We supply prosthetic components to orthopaedic workshops, which build forearm sockets for children. We want to add a myoelectric hand with a thumb, two fingers and a powered wrist rotator.

1. Volume: 300 a year.
2. Forearm connection: a round end plate 38 mm across, with four M3 screws on a 30 mm circle that enter up to 5.5 mm. A four-pole JST SH plug comes through it 10.25 mm off centre, midway between two screws. It brings 7.4 V (two poles) and two electrode signals. Draw at most 7 W.
3. Size: at most 155 mm from end plate to fingertips with the hand open, and 70 mm across the palm. The wrist may take 30 mm of that length, and may stand out at most 2 mm beyond the end plate's edge.
4. Mass: at most 300 g.
5. Grip: tips open at least 45 mm and pinch with at least 30 N. A full stroke of the empty hand takes at most 1.2 s.
6. Payload: 1 kg at the tips, forearm level, at any wrist angle. The hand keeps its grip and its angle without power.
7. Wrist: turns either way without an end stop, half a turn in at most 2.5 s.
8. Safety: a helper must be able to prise the hand open, powered or not. It must survive 100 N on the thumb against 50 N on each finger. A forced twist must make the wrist give way below 1 N m, unharmed.
9. Stopping: one press through the glove stops everything. A blocked drive switches itself off within 3 s.
10. Service: the workshop must be able to take the hand off the forearm without cutting or unsoldering a wire.
11. Environment: worn under a glove, -10 to 50 °C, and a 1 m drop.

The designer's answer:

**What the hand has to withstand**

1. *Wrist load.* With the forearm level, 1 kg hangs about 34 mm off the wrist axis: 9.81 × 0.034 = 0.33 N m of twist. It also sits about 93 mm above the wrist bearing, which makes 0.9 N m of tilt.
2. *Prising load.* The 100 N pair on the open digits turns the fingers with about 9 N m, counting the thumb's share. This sizes the gears, the linkage and the opening stop.

**Fitting two motors into a child's hand**

3. *The grip motor lies across the palm.* I need a 16 mm gearmotor, 40 mm long, with a 7.8 mm lock on its nose. Upright on the wrist, that stack ends 28 + 2 + 40 + 7.8 = 78 mm up. The finger pivot sits 18 mm above the main shaft and the open tips 64 mm above that, so the hand would be 160 mm long. Lying across, the motor lets the pivot come down to 73 mm. The price is a barrel 28 mm beyond the wrist, where the ring and little fingers would start.
4. *The wrist motor also lies crosswise.* The 12 mm worm gearmotor is 31 mm long, so upright it would break the 30 mm limit by itself. Flat, it takes 10 mm of height, and its worm holds the angle without power.
5. *One motor drives all three digits.* A second motor for the thumb would need another lock and more room. Instead, a steel rod links the finger unit to a tail below the thumb pivot. The fingers swing 33° and the thumb opposes them by about 29°.

**Grip force, and holding it without power**

6. *Reduction.* The head gives 100:1, a 12/54 pair 4.5:1, and a 10-tooth pinion on a 48-tooth sector 4.8:1, in all 2,160:1. At 12,000 rpm the fingers turn 33°/s. The cut-off torque of 0.26 N m gives 0.26 × 21.6 × 0.8 = 4.5 N m at the fingers.
7. *Pinch.* The finger lever is 61 mm. The thumb's is 46 mm and turns 1.21 times as fast. So 4.5 / (0.061 + 1.21 × 0.046) = 39 N, and I count on 36 N after linkage friction. Holding 1 kg then asks a friction of 9.8 / (2 × 36) = 0.14 at the rubber tips.
8. *A roller backlock, not a worm.* A self-locking worm passes less than half its power, where the planetary head passes 70%. That would leave under 26 N. In the backlock, rollers wedge at 7° between a cam and a hardened cup. The motor's claw pushes them free, and a load from the fingers jams them.

**Giving way before something breaks**

9. *Grip clutch.* A disc spring clamps the main wheel between two greased bronze plates, set to a measured slip of 1.4 N m. At a friction of 0.13 that takes 1.4 / (2 × 0.13 × 0.00626) = 860 N. The hand then opens at 1.4 × 4.8 / 0.117 = 57 N between the closed tips, or about 70 N with friction. A release lever would need a free hand and a way through the glove.
10. *Opening stop.* A steel arm on the main shaft lands on the gear case. Prising brings 9 / 4.8 = 1.9 N m, and a motor already leaning on the stop 1.2 more. That makes about 520 N at 5.9 mm, or 60 MPa on the 8.6 mm² foot; the case yields at about 240. Closing ends at the tips.
11. *Teeth and rod.* The same load puts 9 / 0.0192 = 470 N on a sector tooth: 470 × 3 / (5 × 0.8) = 350 MPa, so the sector's teeth are hardened, in a steel that yields above 650 MPa when quenched and tempered. The rod carries about 365 N. Its bow of 1.8 mm brings it to roughly 165 MPa, and C45 stands 300.
12. *Wrist clutch.* The wheel under the hand slips at 0.7 N m (0.6 to 0.8). That is well above the 0.33 N m payload and below the 1 N m limit. The gearmotor then bears at most 0.8 × 12/36 = 0.27 N m, under its peak of 0.35.

**A wrist that turns without end**

13. *Slip ring.* A loop of cable would need an end stop. A six-way capsule in the hollow clutch screw takes four wires up to the hand and two back down to the wrist motor. Plugs on both sides let the wrist come apart.
14. *Torque and bearing.* The gearmotor's 0.14 N m through 12/36 teeth gives about 0.39 N m, against 0.33 needed for the payload. The rest covers the hand's own weight off the axis. A crossed roller bearing, 15 × 26 × 5, takes 17 N m of tilt in 5 mm of height.
15. *Cartridge.* Bearing, drive and hand form one unit in a cup that stays on the forearm. Four radial M3 screws release it.

**Electronics**

16. One 25 × 18.5 mm board behind the rear plate reads the electrodes and runs one motor at a time. It cuts a motor at 0.65 A, or after 2 s above its rated current. Under a light command a stalled motor stays below that current, so the same 2 s clock also runs whenever the command is under 90%. At 90%, with the battery down to 6 V and the winding at 100 °C, a blocked grip motor still draws 0.9 × 6 / (7.4 × 1.31 + 0.8) = 0.51 A, above its rated 0.47 A. The wrist motor's current passes the slip ring twice, so I count the 0.8 ohm of wiring and contacts double: 0.9 × 6 / (9.25 × 1.31 + 2 × 0.8) = 0.39 A, above its 0.35 A. A latching button cuts the supply to both drives. It stands 2.5 mm out of the cover and still 0.5 mm when pressed home, so a finger works it through the glove. A 1 A fuse sits in the wrist, ahead of the hand's wiring.

**Making 300 a year**

At this volume I cut from stock and keep moulds for the soft parts.
- Housing, carrier, base, gear case and side plates: aluminium 6061-T6, turned, milled or laser-cut.
- Bearing cap and digit cores: 7075-T6.
- Wheels, sector, wrist pinion, clutch nut, clutch screw and stop arm: 42CrMo4. Connecting rod: C45. Main shaft and drive pinion: case-hardened 16MnCr5.
- Backlock: cup in 100Cr6 and cam in O1, both hardened and ground.
- Pivot bushes, lock lid and friction parts: phosphor bronze.
- Digit covers: TPU moulded over the cores, keyed through holes. Tip caps: moulded NBR.
- Rear cover: PA12 printed from powder, so the barrel needs no tool.
- The front plate also carries a small slotted tab of stainless steel.
- Bought: gearmotors, wrist bearing, slip ring, disc springs, rollers, gear bushes, connectors and screws.

**Assembly and service**

1. Press the bearing and its cap onto the base. Build the wrist clutch, run it in for twenty turns, set it against a torque gauge and lock it. Drop in the slip ring.
2. Add carrier, wrist motor and inlet board, plug in, push on the housing and drive the radial screws.
3. Dowel and screw the gear case to the base, leading the wires through its slits.
4. Run in and set the grip clutch, fit it and the two pivot shafts to the front plate, and screw the plate to the case through the empty motor bore.
5. Slide on the digits, meshed so that the stop arm points at the finger pivot when the tips are shut. Add arm and rear plate.
6. Slide motor, backlock and pinion in as one unit through the rear plate, and lock it with one set screw. It comes out the same way.
7. Fit board, plugs and cover, and test both clutches and the cut-offs.

The grip clutch can be reset in the finished hand with a spanner 1 mm thick.

**Check against the brief**

- 300 a year: met; no process needs more.
- Forearm connection: met, 38 mm across, with four M3 through threads on a 30 mm circle and the socket 10.25 mm off centre. Draw: 7.4 × 0.9 = 6.7 W calculated with the grip motor held at room temperature, if wiring and contacts add 0.8 ohm to its 7.4. At -10 °C the winding falls to 6.5 ohm: 7.4² / (6.5 + 0.8) = 7.5 W, so the 7 W limit is missed, and by more on a freshly charged battery. The controller must cap its duty while a motor starts, which isn't in the model yet; the draw is then to be measured.
- Length: met, about 137 mm open. Width: met, 63 mm from screw heads to barrel.
- Wrist: met, 26 mm high; its screw heads stand 1.7 mm beyond the end plate.
- Mass: to be weighed. The parts as sized come to about 274 g.
- Opening: met, about 53 mm. Pinch: 36 N calculated, to be tested.
- Stroke: 1.0 s at no-load speed, to be timed.
- Payload and holding: met by calculation; the backlock is to be tested.
- Wrist: met, no stop. Half a turn takes 2.2 s at no-load speed, to be timed.
- Prising and twisting: met by calculation; both slips are measured on every hand.
- Stop button: cuts both drives; pressing it through the glove is to be tested.
- Blocked drive: met by calculation, off after 2 s at any command. It is to be tested on every hand, with grip and wrist each blocked at full and at the lightest command. The price is that a gentle move also stops after 2 s, until the muscle has relaxed: below half speed, a full stroke takes more than one pull, and under a 90% command so does half a turn of the wrist.
- Removal without cutting wires: met; four radial screws free the hand, and the forearm's plug pulls out.
- Temperature and drop: to be tested.

Weak spots I accept: the barrel is bulky. The frame is unsealed and relies on the glove. There are no position sensors, so the wearer watches the hand. The motor ratings are typical of their class and must be checked on the units ordered.

design.py (build123d, millimetres) builds the pieces and their assembly, and ends with product, the parts list, where each made piece names the folder of its shop programs. Its other words: bodies: what moves as one, the first standing still; joins: how the copies of a body hold; joints: a tree, each at 0 in the pose drawn; stops: copies that meet at the end of a range; loops: pins that close a linkage; couples: gears, screws, belts and cables; cables: drawn only; order: each copy with the way it comes from, and how far; show: about six seconds of the product at work; stands: false if it is held, hung or bolted down; mounted: what a wall, door or bench holds; part_of: the larger machine; yearly: how many are made in a year; spec: the ratings, loads, sizes and flows of such a product; drives: what moves each axis; tools: tool points with their payload; tolerances: datums, sizes and fits that matter, by piece. Part 1 of 3:

FILE: design.py
"""Child's myoelectric hand with wrist rotator: two fingers and a thumb on one motor, the wrist on another."""

import math
from functools import cache

from build123d import *


def polar(radius, angle, about=(0, 0)):
    return (about[0] + radius * math.cos(math.radians(angle)), about[1] + radius * math.sin(math.radians(angle)))


def bearing_of(a, b):
    """The angle of the line from a to b."""
    return math.degrees(math.atan2(b[1] - a[1], b[0] - a[0]))


# ---- Fits (the holes have their nominal size) ----
RUN = 0.04  # play of a shaft that turns
SLIP = 0.02  # play of a pilot
PRESS, PIN_PRESS = 0.03, 0.015  # interference of bushes, and of pins
FLOAT = 0.1  # a small gap
END_FLOAT = 0.3  # of both gear shafts of the grip; 0.05 to 0.55 with every length at its limit
LEAD_IN = 0.3
CLEAR = {1.6: 1.8, 2: 2.2, 3: 3.4}  # clearance holes
SUNK_HEAD, SINK = {1.6: (3, 1), 2: (3.8, 1.2)}, 0.1  # the largest heads of ISO 7046, across and high, and how far they lie under the face
COUNTERSINK = {d: d + 2 * (high + SINK) for d, (_, high) in SUNK_HEAD.items()}
SPINDLE_D, SPINDLE_FLAT = 3, 1  # all small shafts; the flat's distance from the axis
CLIP_GROOVE_D, CLIP_D, CLIP_T = 3.2, 7, 0.6  # DIN 6799
STACK_PLAY = 0.15  # for the tolerances of what lies under a clip, or between the side plates

# ---- Gears: module, teeth, profile shift ----
SECTOR_GEAR, MAIN_PINION = (0.8, 48, -0.4), (0.8, 10, 0.4)
MAIN_WHEEL, DRIVE_PINION = (0.5, 54, -0.3), (0.5, 12, 0.3)
WRIST_WHEEL, WRIST_PINION = (0.5, 36, -0.3), (0.5, 12, 0.3)
BACKLASH = 0.04  # taken off the teeth of each gear
PRESSURE_ANGLE = 20


def pitch_radius(gear):
    return gear[0] * gear[1] / 2


def tip_radius(gear):
    return pitch_radius(gear) + gear[0] * (1 + gear[2])


def in_mesh(gear, mate, mate_turn, toward_gear):
    """The turn of a gear whose teeth lie in the gaps of its mate."""
    return (toward_gear + 180 + 180 / gear[1] - (mate_turn - toward_gear) * mate[1] / gear[1]) % (360 / gear[1])


# ---- Wrist housing: a cup that stays on the forearm; the hand with its rotator plugs into it. Places are in the carrier's frame (x along the motor) ----
WRIST_D, WRIST_TOP_D = 38, 35
CONE_Z, HOUSING_TOP, FLANGE_Z, FLANGE_TOP = 17, 21.5, 24, 26
CARRIER_TURN = 50
RADIAL_Z, RADIAL_SEAT_R, RADIAL_SPOT_D, RADIAL_FIRST = 14.7, 18.3, 6, 35
RADIAL_ANGLES = [RADIAL_FIRST + 90 * k for k in range(4)]
WRIST_BORE, FLOOR_T, TROUGH_Z, TROUGH_W, TROUGH_CORNER = 34, 4.5, 1.2, 13, 3
MOUNT_PCD = 30  # four M3 for the end plate of the forearm socket, whose screws go in 5.5 at most
MOUNT_HOLES = [polar(MOUNT_PCD / 2, 45 + 90 * k) for k in range(4)]
SOCKET, SOCKET_WINDOW = (0, -10.25), (8, 4.4, 1.5)  # for the forearm's JST SH plug

BEARING_BORE, BEARING_D, BEARING_W, BEARING_Z = 15, 26, 5, 18
BEARING_TOP = BEARING_Z + BEARING_W
RING_TOP = FLANGE_Z - 2 * FLOAT
RIM_TOP, LAND_D = 19, 23.6  # carrier and cap clamp the outer ring outside this circle
RING_SCREWS = [polar(14.9, a) for a in (55, 145, 248, 325)]

# ---- Wrist drive ----
CARRIER_D = WRIST_BORE - 0.1
DECK_Z, DECK_TOP = 11.4, 13.6
WRIST_AXIS = (pitch_radius(WRIST_WHEEL) + pitch_radius(WRIST_PINION), 0)  # the gearmotor's output
WRIST_PINION_Z, WRIST_PINION_W, PINION_POCKET_D = 13.9, 3.1, 8
WRIST_MOTOR_W, WRIST_MOTOR_H, WRIST_NOSE_R, WRIST_HEAD_L, WRIST_CAN_L = 12, 10, 4.8, 11, 15.2  # the head's length from its output
WRIST_MOTOR_SCREWS = [(-5, side * 4) for side in (-1, 1)]  # from the output
MOTOR_BOSS_D = 4  # the pilot of both gearmotors; their shafts are ordered to length
SLIP_RING_D, SLIP_RING_L, SLIP_FLANGE_D, SLIP_FLANGE_T, SLIP_RING_Z = 6.5, 7.8, 7.6, 0.6, 16.5
SLIP_STUB_D, SLIP_STUB_FLATS, SLIP_STUB_L = 4, 3, 2.1
FORK_D, FORK_TOP = 6, SLIP_RING_Z - 0.4  # the slip ring rises and falls with the setting of the clutch
LEAD_SLOT_W, LEAD_SLOT_TOP = SLIP_STUB_FLATS + FLOAT, DECK_TOP + 0.2  # across the deck, for the slip ring's leads; their plugs pass it
INLET_CENTRE, INLET_W, INLET_H, INLET_TOP = (0, -9.8), 20, 6.8, 7  # the board with the forearm's socket and the fuse
INLET_HOLES, POST_D = [(side * 7.5, 1.2) for side in (-1, 1)], 4  # their screws' heads keep 0.6 off the forearm's screws
POSTS = [(INLET_CENTRE[0] + x, INLET_CENTRE[1] + y) for x, y in INLET_HOLES]

# ---- Wrist clutch: a disc spring clamps the wheel between greased bronze washers ----
# The hollow screw is the adjuster: it is set to a measured slip of 0.7 N m (0.6 to 0.8), and a lock nut keeps it.
# That takes 500 N at a friction of 0.13, and 410 to 650 N from 0.16 to 0.1; the spring is flat at 700 N.
WRIST_SPRING = (18, 9.2, 0.7, 0.88)  # outside, bore, thickness, fitted height; DIN 2093 B 18, 1.2 high when free
WRIST_WHEEL_W, WEB_T, WRIST_RECESS_D, WRIST_RECESS_DEPTH = 3, 1, 14, 0.4  # the depth of the upper recess
FRICTION_WASHER_D, FRICTION_WASHER_BORE, FRICTION_WASHER_T = 13.5, 9.4, 0.5
WRIST_SPRING_Z = BEARING_Z - WRIST_SPRING[3]
WRIST_WEB_TOP = WRIST_SPRING_Z - FRICTION_WASHER_T
CLUTCH_SEAT_Z = WRIST_WEB_TOP - WEB_T - FRICTION_WASHER_T
CLUTCH_D, CLUTCH_PITCH, CLUTCH_HEAD_T, CLUTCH_RUN_OUT = 8, 0.5, 1, 0.9
SPANNER_HOLES, SPANNER_HOLE_D = [(-5.6, 0), (5.6, 0)], 1.2
LOCK_NUT_D, LOCK_NUT_T, PEG_NOTCH_W, PEG_NOTCH_DEPTH = 11.6, 1.5, 2, 0.8  # a peg spanner reaches it down the base's well

# ---- Hand base and gear case ----
PAD_D, PAD_TOP = 29, 28
BASE_SHOULDER_D, BASE_WELL_D, BASE_WELL_Z, BASE_BOTTOM = 18.4, LOCK_NUT_D + 0.4, 22, BEARING_Z + 0.3
BASE_RELIEF_D, BASE_RELIEF_DEPTH = 9.5, 1  # clears the clutch screw's shank and run-out, so that it can go 0.5 further in
GROOVE_W, GROOVE_Z = 2.4, 25.4  # the leads' ways
FOOT_T = 2
FOOT_SCREWS = [(side * 11.9, y) for side in (-1, 1) for y in (-1.2, 3.4)]
FOOT_DOWELS, DOWEL_D, DOWEL_L, DOWEL_HOLE = [(side * 7.6, 2) for side in (-1, 1)], 2, 4, 2.8
GROMMETS, GROMMET_HOLE = [(-8.8, -8.7), (8.8, -8.7)], 2.6
FOOT_SLIT, EYE, EYE_D, EYE_SLIT = 1, (-10.75, 43), 2, 0.8  # leads slip in singly; the eye holds the supply's off the main wheel
EYE_SLEEVE_L = 5
CASE_LEFT, EAR_TOP = -12.6, 46.5
CASE_FRONT, EAR_BACK, CASE_HALF, CASE_TOP, CASE_CORNER = -7, -3.5, 9.7, 49, 2.6
RECESS_Y, BORE_FLOOR_Y, PINION_HOLE_D = -5.8, -3.2, 7.5
WHEEL_ROOM_R, WHEEL_ROOM_Y, CLUTCH_ROOM_R, CLUTCH_ROOM_Y = 14.5, -5.4, 8.4, -3.7

# ---- Axes of the hand, as (x, z) ----
DRIVE_AXIS = (0, 38.3)
MAIN_ANGLE, FINGER_ANGLE = 83.5, 128
MAIN_AXIS = polar(pitch_radius(MAIN_WHEEL) + pitch_radius(DRIVE_PINION), MAIN_ANGLE, DRIVE_AXIS)
FINGER_AXIS = polar(pitch_radius(SECTOR_GEAR) + pitch_radius(MAIN_PINION), FINGER_ANGLE, MAIN_AXIS)
THUMB_AXIS = (18.4, 68.8)
LINK_ARM, TAIL_ARM = (13.5, 70.5), (12.4, 248)  # length, angle
LINK_PIN, TAIL_PIN = polar(*LINK_ARM), polar(*TAIL_ARM)
LINK_AXIS, TAIL_AXIS = polar(*LINK_ARM, FINGER_AXIS), polar(*TAIL_ARM, THUMB_AXIS)
ROD_L = math.dist(LINK_AXIS, TAIL_AXIS)
CLOSED, OPENED = -5.8, 27

# ---- Side plates: corners (x, z, radius); a LOBE is a circle about that point ----
LOBE = "lobe"
PLATE_Y, PLATE_T = 11, 2.5  # inner faces
PLATE_FOOT = FLANGE_TOP + FLOAT
PLATE_HEAD = [(17.6, 62, 8), (*THUMB_AXIS, 4.1, LOBE), (11.2, 68.9, 10), (-1.5, 71, 25), (*FINGER_AXIS, 4.4, LOBE), (-12.3, 67, 6)]
FRONT_PLATE = [(-8.5, PLATE_FOOT, 0.5), (8.2, PLATE_FOOT, 0.5), (7.5, 38.7, 10), (16.5, 46.3, 11), *PLATE_HEAD, (-13.1, 49, 14), (-8.1, 42.5, 12)]
REAR_RIGHT = 13.6
REAR_PLATE = [(CASE_LEFT, PLATE_FOOT, 4), (REAR_RIGHT, PLATE_FOOT, 4), (REAR_RIGHT, 43, 6), (16.3, 47.8, 6), *PLATE_HEAD[:-1], (CASE_LEFT, 67, 6)]
NOTCHES, NOTCH_W = [(-10.55, EYE[1]), (11, 42.3)], 2.6  # for the leads
PILOT_D, PINION_ROOM_D = 15.5, 7.8  # the horseshoe behind the front plate
PLATE_SCREWS = [polar(5.9, a, DRIVE_AXIS) for a in (185, 270, 355)]
PLATE_HEAD_ROOM = 4  # in the floor of the cup's bore their countersinks end in a short counterbore
REAR_SCREWS = [(side * 7.7, z) for side in (-1, 1) for z in (30.3, 46.5)]
PLATE_THREAD, PLATE_CORE, REAR_THREAD, REAR_CORE = 5.2, 6, 4.2, 5.4  # depths
BUSH_D, BUSH_L, BUSH_FLANGE_D, BUSH_FLANGE_T = 4.6, 2.2, 7, 0.8  # LFF-0303, the bushes of the gear shafts
BUSH_SEAT_D, BUSH_SEAT_DEPTH = BUSH_FLANGE_D + 0.4, PLATE_T - BUSH_L  # spot faces for their flanges in the front plate
TAB_END, TAB_ANGLE, TAB_L, TAB_W, TAB_T, TAB_SLOT = (-4.7, 60.4), 197.5, 12, 4.2, 0.8, 5.8
TAB_LIP, TAB_BEND_R = 5, 0.8
TAB_SCREWS = [TAB_END, polar(TAB_SLOT, TAB_ANGLE, TAB_END)]

# ---- Grip drive, along y ----
MAIN_END_Y = PLATE_Y - BUSH_FLANGE_T - END_FLOAT / 2
GEAR_Y = -MAIN_END_Y - BUSH_SEAT_DEPTH
MAIN_WHEEL_W, MAIN_RECESS_D, MAIN_TEETH_END_Y, MAIN_SHANK_D = 3.5, 22, 2.25, 6
DRIVE_PINION_W, JOURNAL_L = 4.4, 3
GRIP_MOTOR_D, GRIP_HEAD_L, GRIP_MOTOR_L = 16, 20, 40  # a head of three stages with its output bearing, and a motor of 16 x 20
GRIP_MOTOR_SCREWS = [(side * 4.25, 0) for side in (-1, 1)]
MOTOR_HOLE_D = GRIP_MOTOR_D + 0.4  # motor, backlock and pinion come out through the rear plate

# ---- Grip clutch: a disc spring clamps the main wheel between splined, greased bronze plates ----
# The nut is set to a measured slip of 1.4 N m, a quarter over the motor's cut-off: 70 N between the tips opens the hand, with or without power.
# That takes 860 N at a friction of 0.13, and 700 to 1120 N from 0.16 to 0.1; the spring is flat at 1320 N.
GRIP_SPRING = (16, 8.2, 0.9, 1.03)  # outside, bore, thickness, fitted height; DIN 2093 A 16, 1.25 high when free
NUT_D, NUT_T, NUT_THREAD_D, NUT_PITCH, NUT_RELIEF_D, NUT_RELIEF_W = 15, 2.2, 6, 0.5, 5.2, 0.9
NUT_FLATS, NUT_HEX_H, NUT_CROWN = 12, 1.1, 0.45  # the hexagon stands out of the wheel round the bush; a spanner 1 thick reaches it along the front plate
FRICTION_PLATE_T, SPLINE_D, SPLINE_ROOT_D, SPLINE_PLAY = 0.8, GRIP_SPRING[1] - RUN, 6.8, 0.1  # the spline is the pinion's teeth, turned down
NUT_TRAVEL = 0.3  # each way
NUT_Y = GEAR_Y + NUT_TRAVEL
SPLINE_Y = NUT_Y + NUT_T + NUT_TRAVEL
MAIN_WEB_Y = NUT_Y + NUT_T + FRICTION_PLATE_T
MAIN_TEETH_Y = MAIN_WEB_Y + WEB_T + FRICTION_PLATE_T + GRIP_SPRING[3]

# ---- Backlock: two opposed rollers wedge between cam and cup, either way; the motor's claw pushes them free and carries the cam ----
CUP_D, CUP_BORE, CUP_FLOOR_T = GRIP_MOTOR_D, 13, 1.8
LID_T, LID_BOSS_D = 1.2, 4.8
ROLLER_D, ROLLER_L = 2.5, 2.5
RAMP_ANGLE, WEDGE_ANGLE = 22, 7  # a wedge of 7 degrees holds down to a friction of 0.06
ROLLER_R = (CUP_BORE - ROLLER_D) / 2
RAMP_R = round(ROLLER_R * math.cos(math.radians(WEDGE_ANGLE)) - ROLLER_D / 2, 2)
ROLLER_AT = polar(ROLLER_R - SLIP / 2, 90 - RAMP_ANGLE - WEDGE_ANGLE + 1)  # a degree short of wedged
CAM_T, CAM_D, CAM_FLAT, CAM_SIDE, CAM_LUG, CAM_CORNER = 2.6, 12.4, 3.6, 3.2, 1.6, 1
CAM_BORE, CAM_BORE_FLAT = SPINDLE_D + FLOAT, SPINDLE_FLAT + FLOAT / 2  # the cam floats, so both rollers bear alike
CLAW_D, CLAW_T, CLAW_CORNER = 12.6, 1.8, (3.9, 2.1)  # the inner corner of each finger
LOCK_SPRING_D, LOCK_WIRE, LOCK_SPRING_L = 2, 0.2, round(2 * ROLLER_AT[0] - ROLLER_D, 2)
CAM_Y = BORE_FLOOR_Y + LID_T + FLOAT
CLAW_Y = CAM_Y + CAM_T + FLOAT
CUP_DEPTH = CLAW_Y + CLAW_T + 2 * FLOAT - BORE_FLOOR_Y
CUP_L = CUP_DEPTH + CUP_FLOOR_T
MOTOR_Y = BORE_FLOOR_Y + CUP_L
LOCK_SCREW_Y, LOCK_SPOT_D, LOCK_SPOT_DEPTH = MOTOR_Y - 1.9, 2.7, 0.6
LOCK_TILT, LOCK_THREAD, LOCK_FACE_D = -60, 2.9, 4  # the screw that holds the cup looks out of the frame's open side, from a spot face

# ---- Digits, about their pivots ----
CORE_T, COVER_W, FINGER_Y = 4, 7, 6.5
COVER_EDGE_R = 1
HUB_HALF = FINGER_Y + CORE_T / 2
PIVOT_D, PIVOT_SPIGOT_D, PIVOT_SPIGOT_L = 6, 5, 2.3
PIVOT_BUSH_D, PIVOT_BUSH_L, PIVOT_FLANGE_D = 8, 7, 11.5
PIVOT_FLANGE_T = PLATE_Y - HUB_HALF - STACK_PLAY
CAP_H, CAP_W, CAP_PAD_AT, CAP_PAD_ANGLE, CAP_EDGE_R, CAP_MOUTH_R = 9.3, 10.4, 15, 50, 2, 0.8
PEG_H, PEG_L, PEG_R, GLUE = 4.4, 10, 1.5, 0.05
FINGER_TIP, THUMB_TIP = ((26.9, 43.8), 7.5), ((19.7, 28.3), 84)  # the mouth of the cap, and its direction
PIN_D, KEY_HOLE_D = 4, 3
LINK_HEAD_D, LINK_HEAD_T, LINK_DOME_D, LINK_DOME_H = 6, 1, 3.8, 0.9
THUMB_HUB_D = 10.6
DIMPLE, DIMPLE_ANGLE, DIMPLE_SIZE = (12.2, 16.1), 25, (2.8, 1.4, 0.3)


def at_tip(tip, along, left):
    """A point so far along a digit's last joint, and so far to its left."""
    return polar(left, tip[1] + 90, polar(along, tip[1], tip[0]))


def peg(tip):
    return [(*at_tip(tip, PEG_L, -PEG_H / 2), PEG_R), (*at_tip(tip, PEG_L, PEG_H / 2), PEG_R)]


FINGER_CORE = [(-4.2, -8, 1), (4.8, -8, 6), (8.4, 12.7, 10), (7.3, 18.5, 8), (10.8, 28.7, 9),
               (*at_tip(FINGER_TIP, -1.8, -PEG_H / 2), 3), *peg(FINGER_TIP), (*at_tip(FINGER_TIP, -2.6, PEG_H / 2), 5),
               (1.6, 31.1, 14), (-1.9, 17, 20), (-3.3, 5, 5), (-7.3, 0.4, 6)]
FINGER_COVER = [(-3.5, 17.2, 0), (10.2, 20.2, 0), (12.1, 27.9, 8), (*at_tip(FINGER_TIP, -FLOAT, -4.7), 0), (*at_tip(FINGER_TIP, -FLOAT, 4.7), 0), (0.3, 32, 16)]
FINGER_KEYS = [(3.8, 22.5), (7.2, 30.5), (14.5, 36)]
THUMB_CORE = [(*TAIL_PIN, 3.6, LOBE), (7.7, -3.4, 10), (*at_tip(THUMB_TIP, -8, -PEG_H / 2), 8), *peg(THUMB_TIP), (*at_tip(THUMB_TIP, -2, PEG_H / 2), 5),
              (6.3, 14, 28), (0, 0, THUMB_HUB_D / 2, LOBE)]
THUMB_COVER = [(-2.5, 8.7, 0), (0.5, 6.4, 0), (4.8, 5.6, 6), (6.6, -1, 0), (9.7, -2.8, 1.2), (25.7, 22.6, 12), (*at_tip(THUMB_TIP, -FLOAT, -6.4), 0),
               (*at_tip(THUMB_TIP, -FLOAT, 4.8), 0), (5.3, 15, 30)]
THUMB_KEYS = [(7.8, 8), DIMPLE, (17.2, 21.5)]
SECTOR_FRONT, SECTOR_BACK = -3, 2
SECTOR_FIRST = -86.25  # the angle of the rearmost tooth
SECTOR = [(2, -22, 0), (19.3, -23, 0), (19.3, -12.5, 0), (13.3, 3.6, 5), (9.3, 8, 3), (*LINK_PIN, 4.2, LOBE), (0, 0, 5.6, LOBE), (-4.5, -8.5, 8)]
SECTOR_WINDOW = [(0.3, -7.3, 1.6), (3.2, -15, 1.6), (9, -12.5, 8), (13, -7, 1.6), (7.5, -2.5, 1.6), (5, -6, 4)]
SECTOR_HUB_D, ROD_BOSS_D = 10, 7
ROD_T, ROD_Y, ROD_PIN_D, ROD_PIN_HEAD_D = 2, 2.25, 5, 7
ROD = [(0, 0, 5.3, LOBE), (5.8, -2.2, 3), (13, -2, 8), (20, -4.4, 15), (30.5, -2.4, 4), (ROD_L, 0, 4, LOBE), (30.5, 1.8, 4), (19, -0.1, 15), (11.5, 1.7, 10), (6, 1.8, 3)]

SECTOR_RATIO = SECTOR_GEAR[1] / MAIN_PINION[1]
MAIN_TURN = in_mesh(MAIN_PINION, SECTOR_GEAR, SECTOR_FIRST, FINGER_ANGLE - 180) + 2 * 360 / MAIN_PINION[1]  # the arm is in line with a tooth
ARM_Y, ARM_T, ARM_FLATS, ARM_HUB_R = 6.4, 3.5, 4.5, 4.6
ARM_LANDED, ARM_DROP, ARM_FOOT = MAIN_TURN - OPENED * SECTOR_RATIO, MAIN_AXIS[1] - CASE_TOP, (4.4, 7.3)  # its foot, from and to, along the case's top
ARM_HEEL, ARM_TOE = [polar(ARM_DROP, -90 - ARM_LANDED, polar(along, -ARM_LANDED)) for along in ARM_FOOT]
STOP_ARM = [(0, 0, ARM_HUB_R, LOBE), (*ARM_HEEL, 2), (*ARM_TOE, 0.4), (ARM_TOE[0], -ARM_TOE[1], 0.4), (ARM_HEEL[0], -ARM_HEEL[1], 2)]

# ---- Board and cover, behind the rear plate; places are (x, z) ----
OUTER_Y = PLATE_Y + PLATE_T
BOARD_CENTRE, BOARD_W, BOARD_H, BOARD_T, BOARD_GAP = (1.7, 57.3), 25, 18.5, 1, 2.5
BOARD_CORNER_R, BOARD_TOP_R = 1.5, 3.3
BOARD_Y = OUTER_Y + BOARD_GAP
BOARD_FACE = BOARD_Y + BOARD_T
BOARD_SCREWS = [(BOARD_CENTRE[0] + side * 9.5, BOARD_CENTRE[1] + 1) for side in (-1, 1)]
HEADER_DEPTH, HEADER_H, PLUG_OUT = 4.25, 2.9, 2  # JST SH, 1 mm pitch
SUPPLY_HEADER, GRIP_HEADER, WRIST_HEADER = [(x, BOARD_CENTRE[1] - 6.75) for x in (-6.6, 1, 10.5)]
BUTTON, BUTTON_D, BUTTON_CAP_H, BUTTON_STROKE, SWITCH_W, SWITCH_H = (BOARD_CENTRE[0], 61.5), 6, 6, 2, 5.8, 5
STANDOFF_L = 6
VOLTS, MOST_AMPS, WRIST_AMPS = 7.4, 0.9, 0.8  # the grip's motor and the wrist's, with their rotors held
SHELL_WALL, SHELL_EDGE_R, SHELL_BOTTOM, SHELL_TOP, SHELL_ROOF = 1.2, 3, 28.6, 68.3, 28
BUTTON_H = SHELL_ROOF - BOARD_FACE + BUTTON_STROKE + 0.5  # pressed right home, the cap still stands 0.5 out of the roof
SHELL_PLAN = [(CASE_LEFT, SHELL_BOTTOM, 5), (REAR_RIGHT, SHELL_BOTTOM, 5), (REAR_RIGHT, 43, 6), (16, 47.8, 6), (16, SHELL_TOP, 5), (CASE_LEFT, SHELL_TOP, 5)]
MOTOR_END = MOTOR_Y + GRIP_MOTOR_L
BARREL = [(*DRIVE_AXIS, GRIP_MOTOR_D / 2 + 0.3 + SHELL_WALL, LOBE), (GRIP_HEADER[0], 49, 4, LOBE)]  # round the motor and its leads; it keeps knocks off the button
BARREL_END, BARREL_EDGE_R = MOTOR_END + 0.8 + SHELL_WALL, 2.5
SHELL_FOOT, SHELL_BOSS_D, SHELL_HEAD_D = (10.6, 33.3), 6, 4.2
SHELL_SEATS = [*((place, BOARD_FACE + STANDOFF_L, 2) for place in BOARD_SCREWS), (SHELL_FOOT, OUTER_Y, 3.5)]  # place, y, thickness under the head
LEAD_D, BUNDLE_D = 0.6, 1.5  # single leads, and four of them


# ======================================================================== sketch helpers
def contour(corners):
    """A face inside corners that run anticlockwise: (x, y, radius) is a rounded corner, (x, y, radius, LOBE) a circle that the outline wraps."""
    spots = [Vector(c[0], c[1]) for c in corners]
    wraps = [c[2] if c[-1] == LOBE else 0 for c in corners]
    sides = []
    for k, (a, ra) in enumerate(zip(spots, wraps)):
        b, rb = spots[(k + 1) % len(spots)], wraps[(k + 1) % len(spots)]
        way = (b - a).normalized().rotate(Axis.Z, math.degrees(math.asin((ra - rb) / (b - a).length)))
        out = way.rotate(Axis.Z, -90)
        sides.append((a + out * ra, b + out * rb, way))
    bends = []
    for corner, (_, end, before), (start, _, after) in zip(corners, sides[-1:] + sides, sides):
        back = 0 if corner[-1] == LOBE else corner[2] * math.tan(math.radians(before.get_angle(after) / 2))
        bends.append((end - before * back, before, start + after * back))
    edges = []
    for (first, way, last), (following, _, _) in zip(bends, bends[1:] + bends):
        if (last - first).length > 1e-6:
            edges.append(Edge.make_tangent_arc(first, way, last))
        edges.append(Edge.make_line(last, following))
    return Face(Wire(edges))


def toothed(gear, backlash=BACKLASH):
    """The face of an involute gear, with a tooth on +x."""
    module, teeth, shift = gear
    pitch, tip = pitch_radius(gear), tip_radius(gear)
    root, pressure = tip - 2.25 * module, math.radians(PRESSURE_ANGLE)
    base = pitch * math.cos(pressure)
    involute = lambda r: math.tan(a := math.acos(min(base / r, 1))) - a
    thick = math.pi * pitch / teeth + 2 * shift * module * math.tan(pressure) - backlash
    half = lambda r: math.degrees(thick / 2 / pitch + involute(pitch) - involute(r))
    radii = [root + (tip - root) * k / 5 for k in range(6)]
    edges, step = [], 360 / teeth
    for k in range(teeth):
        rising = [polar(r, k * step - half(r)) for r in radii]
        falling = [polar(r, k * step + half(r)) for r in reversed(radii)]
        edges += [Edge.make_spline([Vector(p) for p in rising]), Edge.make_three_point_arc(rising[-1], polar(tip, k * step), falling[0]),
                  Edge.make_spline([Vector(p) for p in falling]),
                  Edge.make_three_point_arc(falling[-1], polar(root, (k + 0.5) * step), polar(root, (k + 1) * step - half(root)))]
    return Face(Wire(edges))


def flatted(d, flat):
    """A round with a flat on +x."""
    side = math.sqrt(d * d / 4 - flat * flat)
    return Face(Wire([Edge.make_line((flat, -side), (flat, side)), Edge.make_three_point_arc((flat, side), (-d / 2, 0), (flat, -side))]))


def section(*points):
    """A half section for revolving about z: (radius, z), or (radius, z, chamfer)."""
    spots, out = [Vector(p[0], 0, p[1]) for p in points], []
    for k, (p, spot) in enumerate(zip(points, spots)):
        out += [spot + (spots[n % len(spots)] - spot).normalized() * p[2] for n in (k - 1, k + 1)] if len(p) > 2 else [spot]
    return Face(Wire.make_polygon(out))


def drilled(d, depth, core=None, core_depth=None):
    """A blind hole from z = 0 down, with the drill's point; a tapped one has its core drilled deeper."""
    r, end = (core or d) / 2, core_depth or depth
    thread = [(d / 2, -depth), (r, -depth)] if core else []
    return Solid.revolve(section((0, 0), (d / 2, 0), *thread, (r, -end), (0, -end - r * math.tan(math.radians(20)))), 360, Axis.Z)


def sunk(d, depth, room=None):
    """A clearance hole from z = 0 down, countersunk; with room, the cone ends in a counterbore that wide."""
    cone, r = COUNTERSINK[d] / 2, CLEAR[d] / 2
    mouth = [(room / 2, 0), (room / 2, room / 2 - cone)] if room else [(cone, 0)]
    return Solid.revolve(section((0, 0), *mouth, (r, r - cone), (r, -depth), (0, -depth)), 360, Axis.Z)


def level(z):
    return Plane.XY.offset(z)


def wall(y):
    """The plane at y, with sketch coordinates (x, z); its normal points to -y."""
    return Plane.XZ.offset(-y)


UPSIDE_DOWN = Rot(180, 0, 0)
LOWEST = (Align.CENTER, Align.CENTER, Align.MIN)
HIGHEST = (Align.CENTER, Align.CENTER, Align.MAX)


# ======================================================================== wrist
def trough():
    """The room for the gearmotor in the housing's floor."""
    with BuildSketch() as room:
        Circle(WRIST_BORE / 2 - FLOAT)
        Rectangle(WRIST_BORE, TROUGH_W, mode=Mode.INTERSECT)
        fillet([corner for corner in room.vertices() if abs(corner.Y) > 1], TROUGH_CORNER)
    return room.face()


def make_wrist_housing():
    room = trough()
    with BuildPart() as housing:
        revolve(section((0, 0), (WRIST_D / 2, 0, 0.4), (WRIST_D / 2, CONE_Z), (WRIST_TOP_D / 2 + 0.2, HOUSING_TOP), (WRIST_BORE / 2, HOUSING_TOP, LEAD_IN),
                        (WRIST_BORE / 2, FLOOR_T), (0, FLOOR_T)), Axis.Z)
        with BuildSketch(level(TROUGH_Z)):
            add(room)
        extrude(amount=FLOOR_T - TROUGH_Z, mode=Mode.SUBTRACT)
        with BuildSketch():
            with Locations(SOCKET):
                RectangleRounded(*SOCKET_WINDOW)
            with Locations(*MOUNT_HOLES):
                Circle(1.5)
        extrude(amount=FLOOR_T, mode=Mode.SUBTRACT)
        with Locations(*[radial(a, RADIAL_SEAT_R) for a in RADIAL_ANGLES]):
            Cylinder(RADIAL_SPOT_D / 2, 2, align=LOWEST, mode=Mode.SUBTRACT)
            Cylinder(CLEAR[3] / 2, 2, align=HIGHEST, mode=Mode.SUBTRACT)
    return housing.part


def radial(angle, radius):
    """On the wrist's side, z pointing outward."""
    return Rot(0, 0, angle) * Pos(radius, 0, RADIAL_Z) * Rot(0, 90, 0)


RING_Z = RIM_TOP + FLOAT


def make_bearing_cap():
    """Its lip clamps the bearing on the carrier; its spigot and flange seat the hand in the housing."""
    spigot = (WRIST_BORE - RUN) / 2
    with BuildPart() as cap:
        revolve(section((BEARING_D / 2, RING_Z, LEAD_IN), (spigot, RING_Z, LEAD_IN), (spigot, HOUSING_TOP), (WRIST_TOP_D / 2, HOUSING_TOP), (WRIST_TOP_D / 2, RING_TOP, 0.2),
                        (LAND_D / 2, RING_TOP), (LAND_D / 2, BEARING_TOP), (BEARING_D / 2, BEARING_TOP)), Axis.Z)
        with Locations(*[(*p, RING_TOP) for p in RING_SCREWS]):
            Hole(1)
    return cap.part


def make_hand_base():
    """Flange, spigot and the pad that the gear case stands on."""
    spigot, relief_top = BEARING_BORE / 2 + 0.005, BASE_BOTTOM + BASE_RELIEF_DEPTH
    with BuildPart() as base:
        revolve(section((BASE_RELIEF_D / 2, BASE_BOTTOM), (spigot, BASE_BOTTOM, LEAD_IN), (spigot, BEARING_TOP), (BASE_SHOULDER_D / 2, BEARING_TOP), (BASE_SHOULDER_D / 2, FLANGE_Z),
                        (WRIST_TOP_D / 2, FLANGE_Z, 0.2), (WRIST_TOP_D / 2, FLANGE_TOP), (BASE_WELL_D / 2, FLANGE_TOP), (BASE_WELL_D / 2, BASE_WELL_Z), (CLUTCH_D / 2, BASE_WELL_Z),
                        (CLUTCH_D / 2, relief_top), (BASE_RELIEF_D / 2, relief_top)), Axis.Z)
        fillet(base.edges().group_by(Axis.Z)[-1].sort_by(SortBy.RADIUS)[-1], 1)
        with BuildSketch(level(FLANGE_TOP)):
            Circle(PAD_D / 2)
            Rectangle(PAD_D, 2 * (PLATE_Y - FLOAT), mode=Mode.INTERSECT)
            Circle(BASE_WELL_D / 2, mode=Mode.SUBTRACT)
        extrude(amount=PAD_TOP - FLANGE_TOP)
        with BuildSketch(level(GROOVE_Z)):
            for end in GROMMETS:
                SlotCenterPoint((end[0] / 2, end[1] / 2), end, GROOVE_W)
        extrude(amount=PAD_TOP - GROOVE_Z, mode=Mode.SUBTRACT)
        with Locations(*[(*p, PAD_TOP) for p in FOOT_SCREWS]):
            Hole(1, PAD_TOP - FLANGE_Z)
        with Locations(*[(*p, PAD_TOP) for p in FOOT_DOWELS]):
            add(drilled(DOWEL_D, DOWEL_HOLE), mode=Mode.SUBTRACT)
    return base.part


def make_wrist_wheel():
    """z = 0 is the top of its web, which lies between the friction washers."""
    with BuildPart() as wheel:
        with BuildSketch(level(WRIST_RECESS_DEPTH)):
            add(toothed(WRIST_WHEEL))
        extrude(amount=-WRIST_WHEEL_W)
        Cylinder(WRIST_RECESS_D / 2, WRIST_RECESS_DEPTH, align=LOWEST, mode=Mode.SUBTRACT)
        with Locations((0, 0, -WEB_T)):
            Cylinder(WRIST_RECESS_D / 2, WRIST_WHEEL_W, align=HIGHEST, mode=Mode.SUBTRACT)
        Hole(WRIST_SPRING[1] / 2)
    return wheel.part


def make_friction_washer():
    return make_tube(FRICTION_WASHER_BORE, FRICTION_WASHER_D, FRICTION_WASHER_T)


CLUTCH_SHANK_L, CLUTCH_L = BEARING_Z - FLOAT - CLUTCH_SEAT_Z, SLIP_RING_Z + SLIP_RING_L - SLIP_FLANGE_T - CLUTCH_SEAT_Z


def make_clutch_screw():
    """The head's seat is z = 0. Wheel and spring are centred on its shank, and its thread sets the spring; the slip ring hangs in its bore."""
    r, shank, head = CLUTCH_D / 2, (WRIST_SPRING[1] - RUN) / 2, FRICTION_WASHER_D / 2
    with BuildPart() as screw:
        revolve(section((SLIP_RING_D / 2, -CLUTCH_HEAD_T, LEAD_IN), (head, -CLUTCH_HEAD_T), (head, 0), (shank, 0), (shank, CLUTCH_SHANK_L), (r, CLUTCH_SHANK_L), (r, CLUTCH_L, LEAD_IN),
                        (SLIP_RING_D / 2, CLUTCH_L)), Axis.Z)
        with Locations(*SPANNER_HOLES):
            Hole(SPANNER_HOLE_D / 2, CLUTCH_HEAD_T)
    return screw.part


def lock_nut_outline():
    with BuildSketch() as outline:
        Circle(LOCK_NUT_D / 2)
        with PolarLocations(LOCK_NUT_D / 2, 2):
            RectangleRounded(2 * PEG_NOTCH_DEPTH, PEG_NOTCH_W, 0.3, mode=Mode.SUBTRACT)
    return outline.face()


def make_clutch_lock_nut():
    """Drawn onto the base with 2.5 N m, it holds the clutch screw against 0.4 of drag, either way."""
    outline = lock_nut_outline()
    with BuildPart() as nut:
        extrude(outline, LOCK_NUT_T, dir=(0, 0, 1))
        Hole(CLUTCH_D / 2)
    return nut.part


RADIAL_THREAD, RADIAL_CORE, POST_THREAD, POST_CORE = 6.6, 7.4, 3.7, 4.5
DECK_SCREWS = [(WRIST_AXIS[0] + x, y) for x, y in WRIST_MOTOR_SCREWS]


def make_wrist_carrier():
    """A deck with a rim for the bearing and the radial screws, and a fork for the slip ring; gearmotor and inlet board hang below."""
    with BuildPart() as carrier:
        revolve(section((0, DECK_Z), (CARRIER_D / 2, DECK_Z), (CARRIER_D / 2, RIM_TOP, LEAD_IN), (BEARING_D / 2, RIM_TOP, LEAD_IN), (BEARING_D / 2, BEARING_Z), (LAND_D / 2, BEARING_Z),
                        (LAND_D / 2, DECK_TOP), (FORK_D / 2, DECK_TOP), (FORK_D / 2, FORK_TOP), (0, FORK_TOP)), Axis.Z)
        with Locations((0, 0, DECK_Z)):
            Box(LEAD_SLOT_W, WRIST_BORE, LEAD_SLOT_TOP - DECK_Z, align=LOWEST, mode=Mode.SUBTRACT)
            Box(LEAD_SLOT_W, FORK_D + 1, FORK_TOP - DECK_Z, align=LOWEST, mode=Mode.SUBTRACT)
        with Locations((*WRIST_AXIS, RIM_TOP)):
            CounterBoreHole(MOTOR_BOSS_D / 2, PINION_POCKET_D / 2, RIM_TOP - DECK_TOP)
        with Locations(*[(*p, DECK_TOP) for p in DECK_SCREWS]):
            add(sunk(1.6, DECK_TOP - DECK_Z), mode=Mode.SUBTRACT)
        with Locations(*[(*p, RIM_TOP) for p in RING_SCREWS]):
            Hole(CLEAR[2] / 2)
        with Locations(*[Pos(*p, INLET_TOP) for p in POSTS]):
            Cylinder(POST_D / 2, DECK_Z - INLET_TOP, align=LOWEST)
            with Locations(UPSIDE_DOWN):
                add(drilled(1.6, POST_THREAD, 1.25, POST_CORE), mode=Mode.SUBTRACT)
        with Locations(*[radial(a, CARRIER_D / 2) for a in RADIAL_ANGLES]):
            add(drilled(3, RADIAL_THREAD, 2.5, RADIAL_CORE), mode=Mode.SUBTRACT)
    return carrier.part


def make_wrist_pinion():
    with BuildPart() as pinion:
        with BuildSketch():
            add(toothed(WRIST_PINION))
            add(flatted(SPINDLE_D, SPINDLE_FLAT), mode=Mode.SUBTRACT)
        extrude(amount=WRIST_PINION_W)
    return pinion.part


def make_inlet_board():
    with BuildPart() as board:
        with BuildSketch():
            RectangleRounded(INLET_W, INLET_H, BOARD_CORNER_R)
            with Locations(*INLET_HOLES):
                Circle(CLEAR[1.6] / 2, mode=Mode.SUBTRACT)
        extrude(amount=BOARD_T)
    return board.part


# ======================================================================== frame
CASE_BLOCK = [(-CASE_HALF, CASE_FRONT, 0), (CASE_HALF, CASE_FRONT, 0), (CASE_HALF, PLATE_Y, 0), (-CASE_HALF, PLATE_Y, 0)]
CASE_EARS = [(CASE_LEFT, CASE_FRONT, 0), (PAD_D, CASE_FRONT, 0), (PAD_D, EAR_BACK, 0), (CASE_HALF, EAR_BACK, CASE_CORNER), *CASE_BLOCK[2:],
             (-CASE_HALF, EAR_BACK, CASE_CORNER), (CASE_LEFT, EAR_BACK, 0)]
CASE_FOOT = [(-PAD_D, FLOAT - PLATE_Y, 0), (PAD_D, FLOAT - PLATE_Y, 0), (PAD_D, PLATE_Y, 0), (-PAD_D, PLATE_Y, 0)]
EYE_SLIT_X = EYE[0] - EYE_D / 4
LOCK_SEAT = Pos(DRIVE_AXIS[0], LOCK_SCREW_Y, DRIVE_AXIS[1]) * Rot(0, -LOCK_TILT, 0) * Pos(0, 0, CUP_D / 2 - LOCK_SPOT_DEPTH)


def make_gear_case():
    """Stands on the base's pad; it keeps the hand's heights."""
    foot_top = PAD_TOP + FOOT_T
    with BuildPart() as case:
        for corners, top in ((CASE_FOOT, foot_top), (CASE_EARS, EAR_TOP), (CASE_BLOCK, CASE_TOP)):
            with BuildSketch(level(PAD_TOP)):
                add(contour(corners))
            extrude(amount=top - PAD_TOP)
        Cylinder(PAD_D / 2, CASE_TOP, align=LOWEST, mode=Mode.INTERSECT)
        for axis, radius, floor in ((DRIVE_AXIS, PILOT_D / 2, RECESS_Y), (MAIN_AXIS, WHEEL_ROOM_R, WHEEL_ROOM_Y), (MAIN_AXIS, CLUTCH_ROOM_R, CLUTCH_ROOM_Y)):
            with Locations(facing(axis, floor)):
                Cylinder(radius, floor - CASE_FRONT, align=LOWEST, mode=Mode.SUBTRACT)
        with Locations(backing(DRIVE_AXIS, BORE_FLOOR_Y)):
            Cylinder(CUP_D / 2, PLATE_Y - BORE_FLOOR_Y, align=LOWEST, mode=Mode.SUBTRACT)
            Cylinder(PINION_HOLE_D / 2, BORE_FLOOR_Y - RECESS_Y, align=HIGHEST, mode=Mode.SUBTRACT)
        chamfer(case.faces().sort_by(Axis.Y)[-1].inner_wires()[0].edges(), LEAD_IN)
        with Locations(*[backing(p, BORE_FLOOR_Y) for p in PLATE_SCREWS]):
            add(sunk(2, BORE_FLOOR_Y - RECESS_Y, PLATE_HEAD_ROOM), mode=Mode.SUBTRACT)
        with BuildSketch(wall(0)):
            with Locations(EYE):
                Circle(EYE_D / 2)
            with Locations((EYE_SLIT_X, EYE[1])):
                Rectangle(EYE_D, EYE_SLIT, align=(Align.MAX, Align.CENTER))
        extrude(amount=-CASE_FRONT, mode=Mode.SUBTRACT)
        with Locations(*[backing(p, PLATE_Y) for p in REAR_SCREWS]):
            add(drilled(2, REAR_THREAD, 1.6, REAR_CORE), mode=Mode.SUBTRACT)
        with Locations(LOCK_SEAT):
            Cylinder(1.25, LOCK_THREAD, align=LOWEST, mode=Mode.SUBTRACT)
            with Locations((0, 0, LOCK_THREAD)):
                Cylinder(LOCK_FACE_D / 2, LOCK_FACE_D, align=LOWEST, mode=Mode.SUBTRACT)
        with BuildSketch(level(PAD_TOP)):
            with Locations(*FOOT_SCREWS):
                Circle(CLEAR[2] / 2)
            with Locations(*GROMMETS):
                Circle(GROMMET_HOLE / 2)
                Rectangle(FOOT_SLIT, GROMMET_HOLE, align=(Align.CENTER, Align.MAX))
        extrude(amount=FOOT_T, mode=Mode.SUBTRACT)
        with Locations(*[Pos(*p, PAD_TOP) * UPSIDE_DOWN for p in FOOT_DOWELS]):
            add(drilled(DOWEL_D + RUN, DOWEL_HOLE), mode=Mode.SUBTRACT)
    return case.part


BOSS_H = PLATE_Y + RECESS_Y


def make_front_plate():
    """z = 0 is the inner face."""
    with BuildPart() as plate:
        extrude(contour(FRONT_PLATE), PLATE_T)
        with BuildSketch():
            with Locations(DRIVE_AXIS):
                Circle((PILOT_D - SLIP) / 2)
                Circle(PINION_ROOM_D / 2, mode=Mode.SUBTRACT)
            with Locations(MAIN_AXIS):
                Circle(WHEEL_ROOM_R, mode=Mode.SUBTRACT)
            add(contour(FRONT_PLATE), mode=Mode.INTERSECT)
        extrude(amount=-BOSS_H)
        with BuildSketch():
            with Locations(FINGER_AXIS, THUMB_AXIS):
                Circle(PIVOT_SPIGOT_D / 2)
            with Locations(DRIVE_AXIS, MAIN_AXIS):
                Circle(BUSH_D / 2)
            with Locations(*TAB_SCREWS):
                Circle(0.8)
        extrude(amount=PLATE_T, mode=Mode.SUBTRACT)
        with Locations(DRIVE_AXIS, MAIN_AXIS):
            Cylinder(BUSH_SEAT_D / 2, BUSH_SEAT_DEPTH, align=LOWEST, mode=Mode.SUBTRACT)
        with Locations(*[Pos(*p, -BOSS_H) * UPSIDE_DOWN for p in PLATE_SCREWS]):
            add(drilled(2, PLATE_THREAD, 1.6, PLATE_CORE), mode=Mode.SUBTRACT)
    return plate.part


def rear_outline():
    with BuildSketch() as outline:
        add(contour(REAR_PLATE))
        for x, z in NOTCHES:
            SlotCenterPoint((x + math.copysign(NOTCH_W, x), z), (x, z), NOTCH_W, mode=Mode.SUBTRACT)
    return outline.face()


def make_rear_plate():
    """z = 0 is the outer face."""
    outline = rear_outline()
    with BuildPart() as plate:
        with BuildSketch():
            add(outline)
            for places, d in (([FINGER_AXIS, THUMB_AXIS], PIVOT_SPIGOT_D), ([MAIN_AXIS], BUSH_D), ([DRIVE_AXIS], MOTOR_HOLE_D), ([*BOARD_SCREWS, SHELL_FOOT], 2)):
                with Locations(*places):
                    Circle(d / 2, mode=Mode.SUBTRACT)
        extrude(amount=PLATE_T)
        with Locations(*[Pos(*p) * UPSIDE_DOWN for p in REAR_SCREWS]):
            add(sunk(2, PLATE_T), mode=Mode.SUBTRACT)
    return plate.part


def shell_body(inset):
    """The rear cover's outside, or its inside so far within."""
    with BuildPart() as body:
        with BuildSketch(wall(OUTER_Y)):
            add(contour(SHELL_PLAN))
            if inset:
                offset(amount=-inset)
        extrude(amount=OUTER_Y - SHELL_ROOF + inset)
        fillet(body.faces().sort_by(Axis.Y)[-1].edges(), SHELL_EDGE_R - inset)
        with BuildSketch(wall(BARREL_END - inset)):
            add(contour([(x, z, radius - inset, LOBE) for x, z, radius, _ in BARREL]))
        extrude(amount=BARREL_END - inset - BOARD_FACE)
        fillet(body.faces().sort_by(Axis.Y)[-1].edges(), BARREL_EDGE_R - inset)
    return body.part


def make_rear_cover():
    """Shuts in motor, board and plugs, and takes knocks to the plate; it keeps the hand's coordinates."""
    outside, inside = shell_body(0), shell_body(SHELL_WALL)
    with BuildPart() as bosses:
        for place, y, _ in SHELL_SEATS:
            with Locations(backing(place, y)):
                Cylinder(SHELL_BOSS_D / 2, SHELL_ROOF - y, align=LOWEST)
    with BuildPart() as cover:
        add(outside)
        add(inside - bosses.part, mode=Mode.SUBTRACT)
        for place, y, thick in SHELL_SEATS:
            with Locations(backing(place, SHELL_ROOF)):
                CounterBoreHole(CLEAR[2] / 2 + FLOAT, SHELL_HEAD_D / 2, SHELL_ROOF - y - thick, SHELL_ROOF - y)
        with Locations(backing(BUTTON, SHELL_ROOF)):
            Hole(BUTTON_D / 2 + 0.4, SHELL_ROOF - BOARD_FACE)
    return cover.part


def make_slotted_tab():
    with BuildPart() as tab:
        with BuildSketch(Plane.XZ) as side:
            Polygon((-TAB_W / 2, 0), (TAB_L - TAB_T, 0), (TAB_L - TAB_T, TAB_T - TAB_LIP), (TAB_L, TAB_T - TAB_LIP), (TAB_L, TAB_T), (-TAB_W / 2, TAB_T), align=None)
            fillet(side.vertices().sort_by_distance((TAB_L - TAB_T, 0))[0], TAB_BEND_R)
            fillet(side.vertices().sort_by_distance((TAB_L, TAB_T))[0], TAB_BEND_R + TAB_T)
        extrude(amount=TAB_W / 2, both=True)
        with BuildSketch():
            SlotCenterPoint((TAB_L, 0), (0, 0), TAB_W)
            SlotCenterPoint((TAB_SLOT / 2, 0), (0, 0), CLEAR[1.6], mode=Mode.SUBTRACT)
        extrude(amount=TAB_LIP, both=True, mode=Mode.INTERSECT)
    return tab.part


PIVOT_HALF, PIVOT_THREAD, PIVOT_CORE = PLATE_Y + PIVOT_SPIGOT_L, 6.2, 7.8


def make_pivot_shaft():
    r, spigot = (PIVOT_D - RUN) / 2, (PIVOT_SPIGOT_D - SLIP) / 2
    with BuildPart() as shaft:
        revolve(section((0, 0), (r, 0), (r, PLATE_Y, 0.15), (spigot, PLATE_Y), (spigot, PIVOT_HALF, LEAD_IN), (0, PIVOT_HALF)), Axis.Z)
        with Locations((0, 0, PIVOT_HALF)):
            add(drilled(3, PIVOT_THREAD, 2.5, PIVOT_CORE), mode=Mode.SUBTRACT)
        mirror(about=Plane.XY)
    return shaft.part


def make_pivot_bush():
    """The flange stands on z = 0."""
    r = (PIVOT_BUSH_D + PRESS) / 2
    with BuildPart() as bush:
        revolve(section((PIVOT_D / 2, -PIVOT_BUSH_L, LEAD_IN), (r, -PIVOT_BUSH_L, LEAD_IN), (r, 0), (PIVOT_FLANGE_D / 2, 0), (PIVOT_FLANGE_D / 2, PIVOT_FLANGE_T, LEAD_IN),
                        (PIVOT_D / 2, PIVOT_FLANGE_T, LEAD_IN)), Axis.Z)
    return bush.part


# ======================================================================== grip drive
MAIN_SPAN, ARM_Z = MAIN_END_Y - GEAR_Y, GEAR_Y - ARM_Y
SPLINE_Z, MAIN_TEETH_Z, MAIN_TEETH_END_Z = GEAR_Y - SPLINE_Y, GEAR_Y - MAIN_TEETH_Y, GEAR_Y - MAIN_TEETH_END_Y
NUT_RELIEF_Z = SPLINE_Z + NUT_RELIEF_W

def make_main_shaft():
    """z = 0 is the shoulder at the front bush; the nut's thread, the spline, the teeth and the shank with the stop arm's flats follow toward -z."""
    r, thread, relief, shank = (SPINDLE_D - RUN) / 2, NUT_THREAD_D / 2, NUT_RELIEF_D / 2, MAIN_SHANK_D / 2
    with BuildPart() as shaft:
        with BuildSketch(level(SPLINE_Z)):
            add(toothed(MAIN_PINION))
        extrude(amount=MAIN_TEETH_END_Z - SPLINE_Z)
        with Locations((0, 0, MAIN_TEETH_Z)):
            add(make_tube(SPLINE_D, NUT_D, -MAIN_TEETH_Z), mode=Mode.SUBTRACT)
        revolve(section((0, JOURNAL_L), (r, JOURNAL_L, LEAD_IN), (r, 0), (thread, 0, 0.2), (thread, NUT_RELIEF_Z), (relief, NUT_RELIEF_Z), (relief, SPLINE_Z - 1), (shank, SPLINE_Z - 1),
                        (shank, -MAIN_SPAN, 0.2), (r, -MAIN_SPAN), (r, -MAIN_SPAN - JOURNAL_L, LEAD_IN), (0, -MAIN_SPAN - JOURNAL_L)), Axis.Z)
        with Locations(*[(0, side * (ARM_FLATS + MAIN_SHANK_D) / 2, ARM_Z) for side in (-1, 1)]):
            Box(MAIN_SHANK_D, MAIN_SHANK_D, MAIN_SPAN, align=HIGHEST, mode=Mode.SUBTRACT)
    return shaft.part


def arm_bore():
    with BuildSketch() as bore:
        Circle((MAIN_SHANK_D + FLOAT) / 2)
        Rectangle(2 * MAIN_SHANK_D, ARM_FLATS + FLOAT, mode=Mode.INTERSECT)
    return bore.face()


def make_stop_arm():
    """It points along +x, and has a foot on each flank, so it goes on either way up."""
    bore = arm_bore()
    with BuildPart() as arm:
        with BuildSketch():
            add(contour(STOP_ARM))
            add(bore, mode=Mode.SUBTRACT)
        extrude(amount=ARM_T)
    return arm.part


def make_main_wheel():
    """Its web stands on z = 0; the clutch's nut lies in the recess above."""
    with BuildPart() as wheel:
        extrude(toothed(MAIN_WHEEL), MAIN_WHEEL_W)
        with Locations((0, 0, MAIN_WHEEL_W)):
            CounterBoreHole(GRIP_SPRING[1] / 2, MAIN_RECESS_D / 2, MAIN_WHEEL_W - WEB_T)
    return wheel.part


def spline_bore():
    with BuildSketch() as bore:
        add(toothed(MAIN_PINION, -SPLINE_PLAY))
        Circle(SPLINE_D / 2 + SPLINE_PLAY, mode=Mode.INTERSECT)
        Circle(SPLINE_ROOT_D / 2)
    return bore.face()


def make_friction_plate():
    bore = spline_bore()
    with BuildPart() as plate:
        with BuildSketch():
            Circle(GRIP_SPRING[0] / 2)
            add(bore, mode=Mode.SUBTRACT)
        extrude(amount=FRICTION_PLATE_T)
    return plate.part


def make_clutch_nut():
    """It bears on z = 0."""
    top = NUT_T + NUT_CROWN
    with BuildPart() as nut:
        Cylinder(NUT_D / 2, top - NUT_HEX_H, align=LOWEST)
        with BuildSketch():
            RegularPolygon(NUT_FLATS / 2, 6, major_radius=False)
        extrude(amount=top)
        with Locations((0, 0, top)):
            CounterBoreHole(NUT_THREAD_D / 2, BUSH_SEAT_D / 2, NUT_CROWN)
    return nut.part


DRIVE_FLAT_Z, DRIVE_END_Z = [GEAR_Y - y + END_FLOAT + FLOAT for y in (CAM_Y, CLAW_Y)]  # as it floats, it presses on neither cam nor motor shaft
CENTRE_HOLE_D, CENTRE_HOLE_DEPTH = 1.4, 1.5


def make_drive_pinion():
    """z = 0 is the front of the teeth. Its front end shows in the plate; the flat at the other carries the backlock's cam."""
    r = (SPINDLE_D - RUN) / 2
    with BuildPart() as pinion:
        revolve(section((0, JOURNAL_L), (r, JOURNAL_L, LEAD_IN), (r, DRIVE_END_Z, LEAD_IN), (0, DRIVE_END_Z)), Axis.Z)
        extrude(toothed(DRIVE_PINION), -DRIVE_PINION_W)
        with Locations((SPINDLE_FLAT - SLIP, 0, DRIVE_FLAT_Z)):
            Box(1, 4, 10, align=(Align.MIN, Align.CENTER, Align.MAX), mode=Mode.SUBTRACT)
        with Locations((0, 0, JOURNAL_L)):
            add(drilled(CENTRE_HOLE_D, CENTRE_HOLE_DEPTH), mode=Mode.SUBTRACT)
    return pinion.part


def cam_outline(ramp_r=RAMP_R):
    """A cross: a lug on each side for the claw, and above and below two ramps with a flat between them for the spring."""
    with BuildSketch() as outline:
        Rectangle(2 * CAM_SIDE, 2 * CAM_FLAT)
        for side in (-1, 1):
            Rectangle(2 * CAM_D, 2 * ramp_r, rotation=side * RAMP_ANGLE, mode=Mode.INTERSECT)
        Rectangle(2 * CAM_D, 2 * CAM_LUG)
        Circle(CAM_D / 2, mode=Mode.INTERSECT)
        fillet([corner for corner in outline.vertices() if math.dist((abs(corner.X), abs(corner.Y)), (CAM_SIDE, CAM_LUG)) < FLOAT], CAM_CORNER)
    return outline.face()


def make_lock_cam():
    outline = cam_outline()
    with BuildPart() as cam:
        with BuildSketch():
            add(outline)
            add(flatted(CAM_BORE, CAM_BORE_FLAT), mode=Mode.SUBTRACT)
        extrude(amount=CAM_T)
    return cam.part


def make_lock_claw():
    """A disc on the motor's shaft with four fingers, one behind each roller; opposite fingers drive the cam's lugs as a couple."""
    with BuildPart() as claw:
        Cylinder(CLAW_D / 2, CLAW_T + CAM_T, align=LOWEST)
        with BuildSketch(level(CLAW_T)):
            Rectangle(2 * CLAW_CORNER[0], 2 * CLAW_D)
            Rectangle(2 * CLAW_D, 2 * CLAW_CORNER[1])
        extrude(amount=CAM_T, mode=Mode.SUBTRACT)
        extrude(flatted(SPINDLE_D, SPINDLE_FLAT), CLAW_T, mode=Mode.SUBTRACT)
    return claw.part


def make_lock_spring():
    """Pushes two rollers apart, each into its wedge."""
    return make_tube(LOCK_SPRING_D - 2 * LOCK_WIRE, LOCK_SPRING_D, LOCK_SPRING_L)


def make_lock_cup():
    """The rollers' race opens at z = 0; the gearmotor is screwed to the other side of the floor."""
    r = (CUP_D - RUN) / 2
    with BuildPart() as cup:
        revolve(section((CUP_BORE / 2, 0, 0.2), (r, 0, LEAD_IN), (r, CUP_L, 0.2), (MOTOR_BOSS_D / 2, CUP_L), (MOTOR_BOSS_D / 2, CUP_DEPTH), (CUP_BORE / 2, CUP_DEPTH)), Axis.Z)
        with Locations(*[Pos(*p, CUP_DEPTH) * UPSIDE_DOWN for p in GRIP_MOTOR_SCREWS]):
            add(sunk(1.6, CUP_FLOOR_T), mode=Mode.SUBTRACT)
        with Locations(Pos(0, LOCK_SPOT_DEPTH - CUP_D / 2, LOCK_SCREW_Y - BORE_FLOOR_Y) * Rot(90, 0, 0)):
            Cylinder(LOCK_SPOT_D / 2, 1, align=LOWEST, mode=Mode.SUBTRACT)
    return cup.part


LID_BOSS_L = BORE_FLOOR_Y - GEAR_Y - DRIVE_PINION_W - END_FLOAT / 2


def make_lock_lid():
    """Pressed in flush with the cup's mouth, z = 0, it shuts the rollers in; its boss is the pinion's rear bearing."""
    r, bore = (CUP_BORE + PRESS) / 2, SPINDLE_D / 2
    with BuildPart() as lid:
        revolve(section((bore, -LID_T), (r, -LID_T, 0.2), (r, 0), (LID_BOSS_D / 2, 0), (LID_BOSS_D / 2, LID_BOSS_L), (bore, LID_BOSS_L, LEAD_IN)), Axis.Z)
    return lid.part


# ======================================================================== digits
@cache
def make_finger_core():
    with BuildPart() as core:
        with BuildSketch():
            add(contour(FINGER_CORE))
            for places, d in (([(0, 0)], PIVOT_BUSH_D), ([LINK_PIN], PIN_D), (FINGER_KEYS, KEY_HOLE_D)):
                with Locations(*places):
                    Circle(d / 2, mode=Mode.SUBTRACT)
        extrude(amount=CORE_T / 2, both=True)
    return core.part


@cache
def make_thumb_core():
    with BuildPart() as core:
        with BuildSketch():
            add(contour(THUMB_CORE))
            for places, d in (([TAIL_PIN], PIN_D), (THUMB_KEYS, KEY_HOLE_D)):
                with Locations(*places):
                    Circle(d / 2, mode=Mode.SUBTRACT)
        extrude(amount=CORE_T / 2, both=True)
        Cylinder(THUMB_HUB_D / 2, 2 * HUB_HALF)
        Hole(PIVOT_BUSH_D / 2)
    return core.part


def cover_skin(corners):
    """The outside of a digit's cover: flat flanks, rounded along back and front and at both mouths."""
    with BuildPart() as skin:
        extrude(contour(corners), COVER_W / 2, both=True)
        flanks = skin.faces().filter_by(Plane.XY)
        fillet([edge for face in flanks for edge in face.edges()], COVER_EDGE_R)
    return skin.part


def make_finger_cover():
    with BuildPart() as cover:
        add(cover_skin(FINGER_COVER))
        add(make_finger_core(), mode=Mode.SUBTRACT)
    return cover.part


def thumb_skin():
    length, width, depth = DIMPLE_SIZE
    with BuildPart() as skin:
        add(cover_skin(THUMB_COVER))
        with BuildSketch(level(COVER_W / 2)):
            with Locations(DIMPLE):
                SlotOverall(length, width, rotation=DIMPLE_ANGLE)
        extrude(amount=-depth, taper=45, mode=Mode.SUBTRACT)
    return skin.part


def make_thumb_cover():
    with BuildPart() as cover:
        add(thumb_skin())
        add(make_thumb_core(), mode=Mode.SUBTRACT)
    return cover.part


def cap_skin():
    """The mouth is at z = 0, and the slanted pad faces -x."""
    with BuildPart() as skin:
        with BuildSketch():
            Ellipse(CAP_H / 2, CAP_W / 2)
        extrude(amount=2 * CAP_PAD_AT)
        split(bisect_by=Plane((0, 0, CAP_PAD_AT), z_dir=Vector(0, 0, 1).rotate(Axis.Y, CAP_PAD_ANGLE - 90)), keep=Keep.BOTTOM)
        fillet(skin.faces().filter_by(GeomType.PLANE).sort_by(Axis.Z)[-1].edges(), CAP_EDGE_R)
        fillet(skin.faces().sort_by(Axis.Z)[0].edges(), CAP_MOUTH_R)
    return skin.part
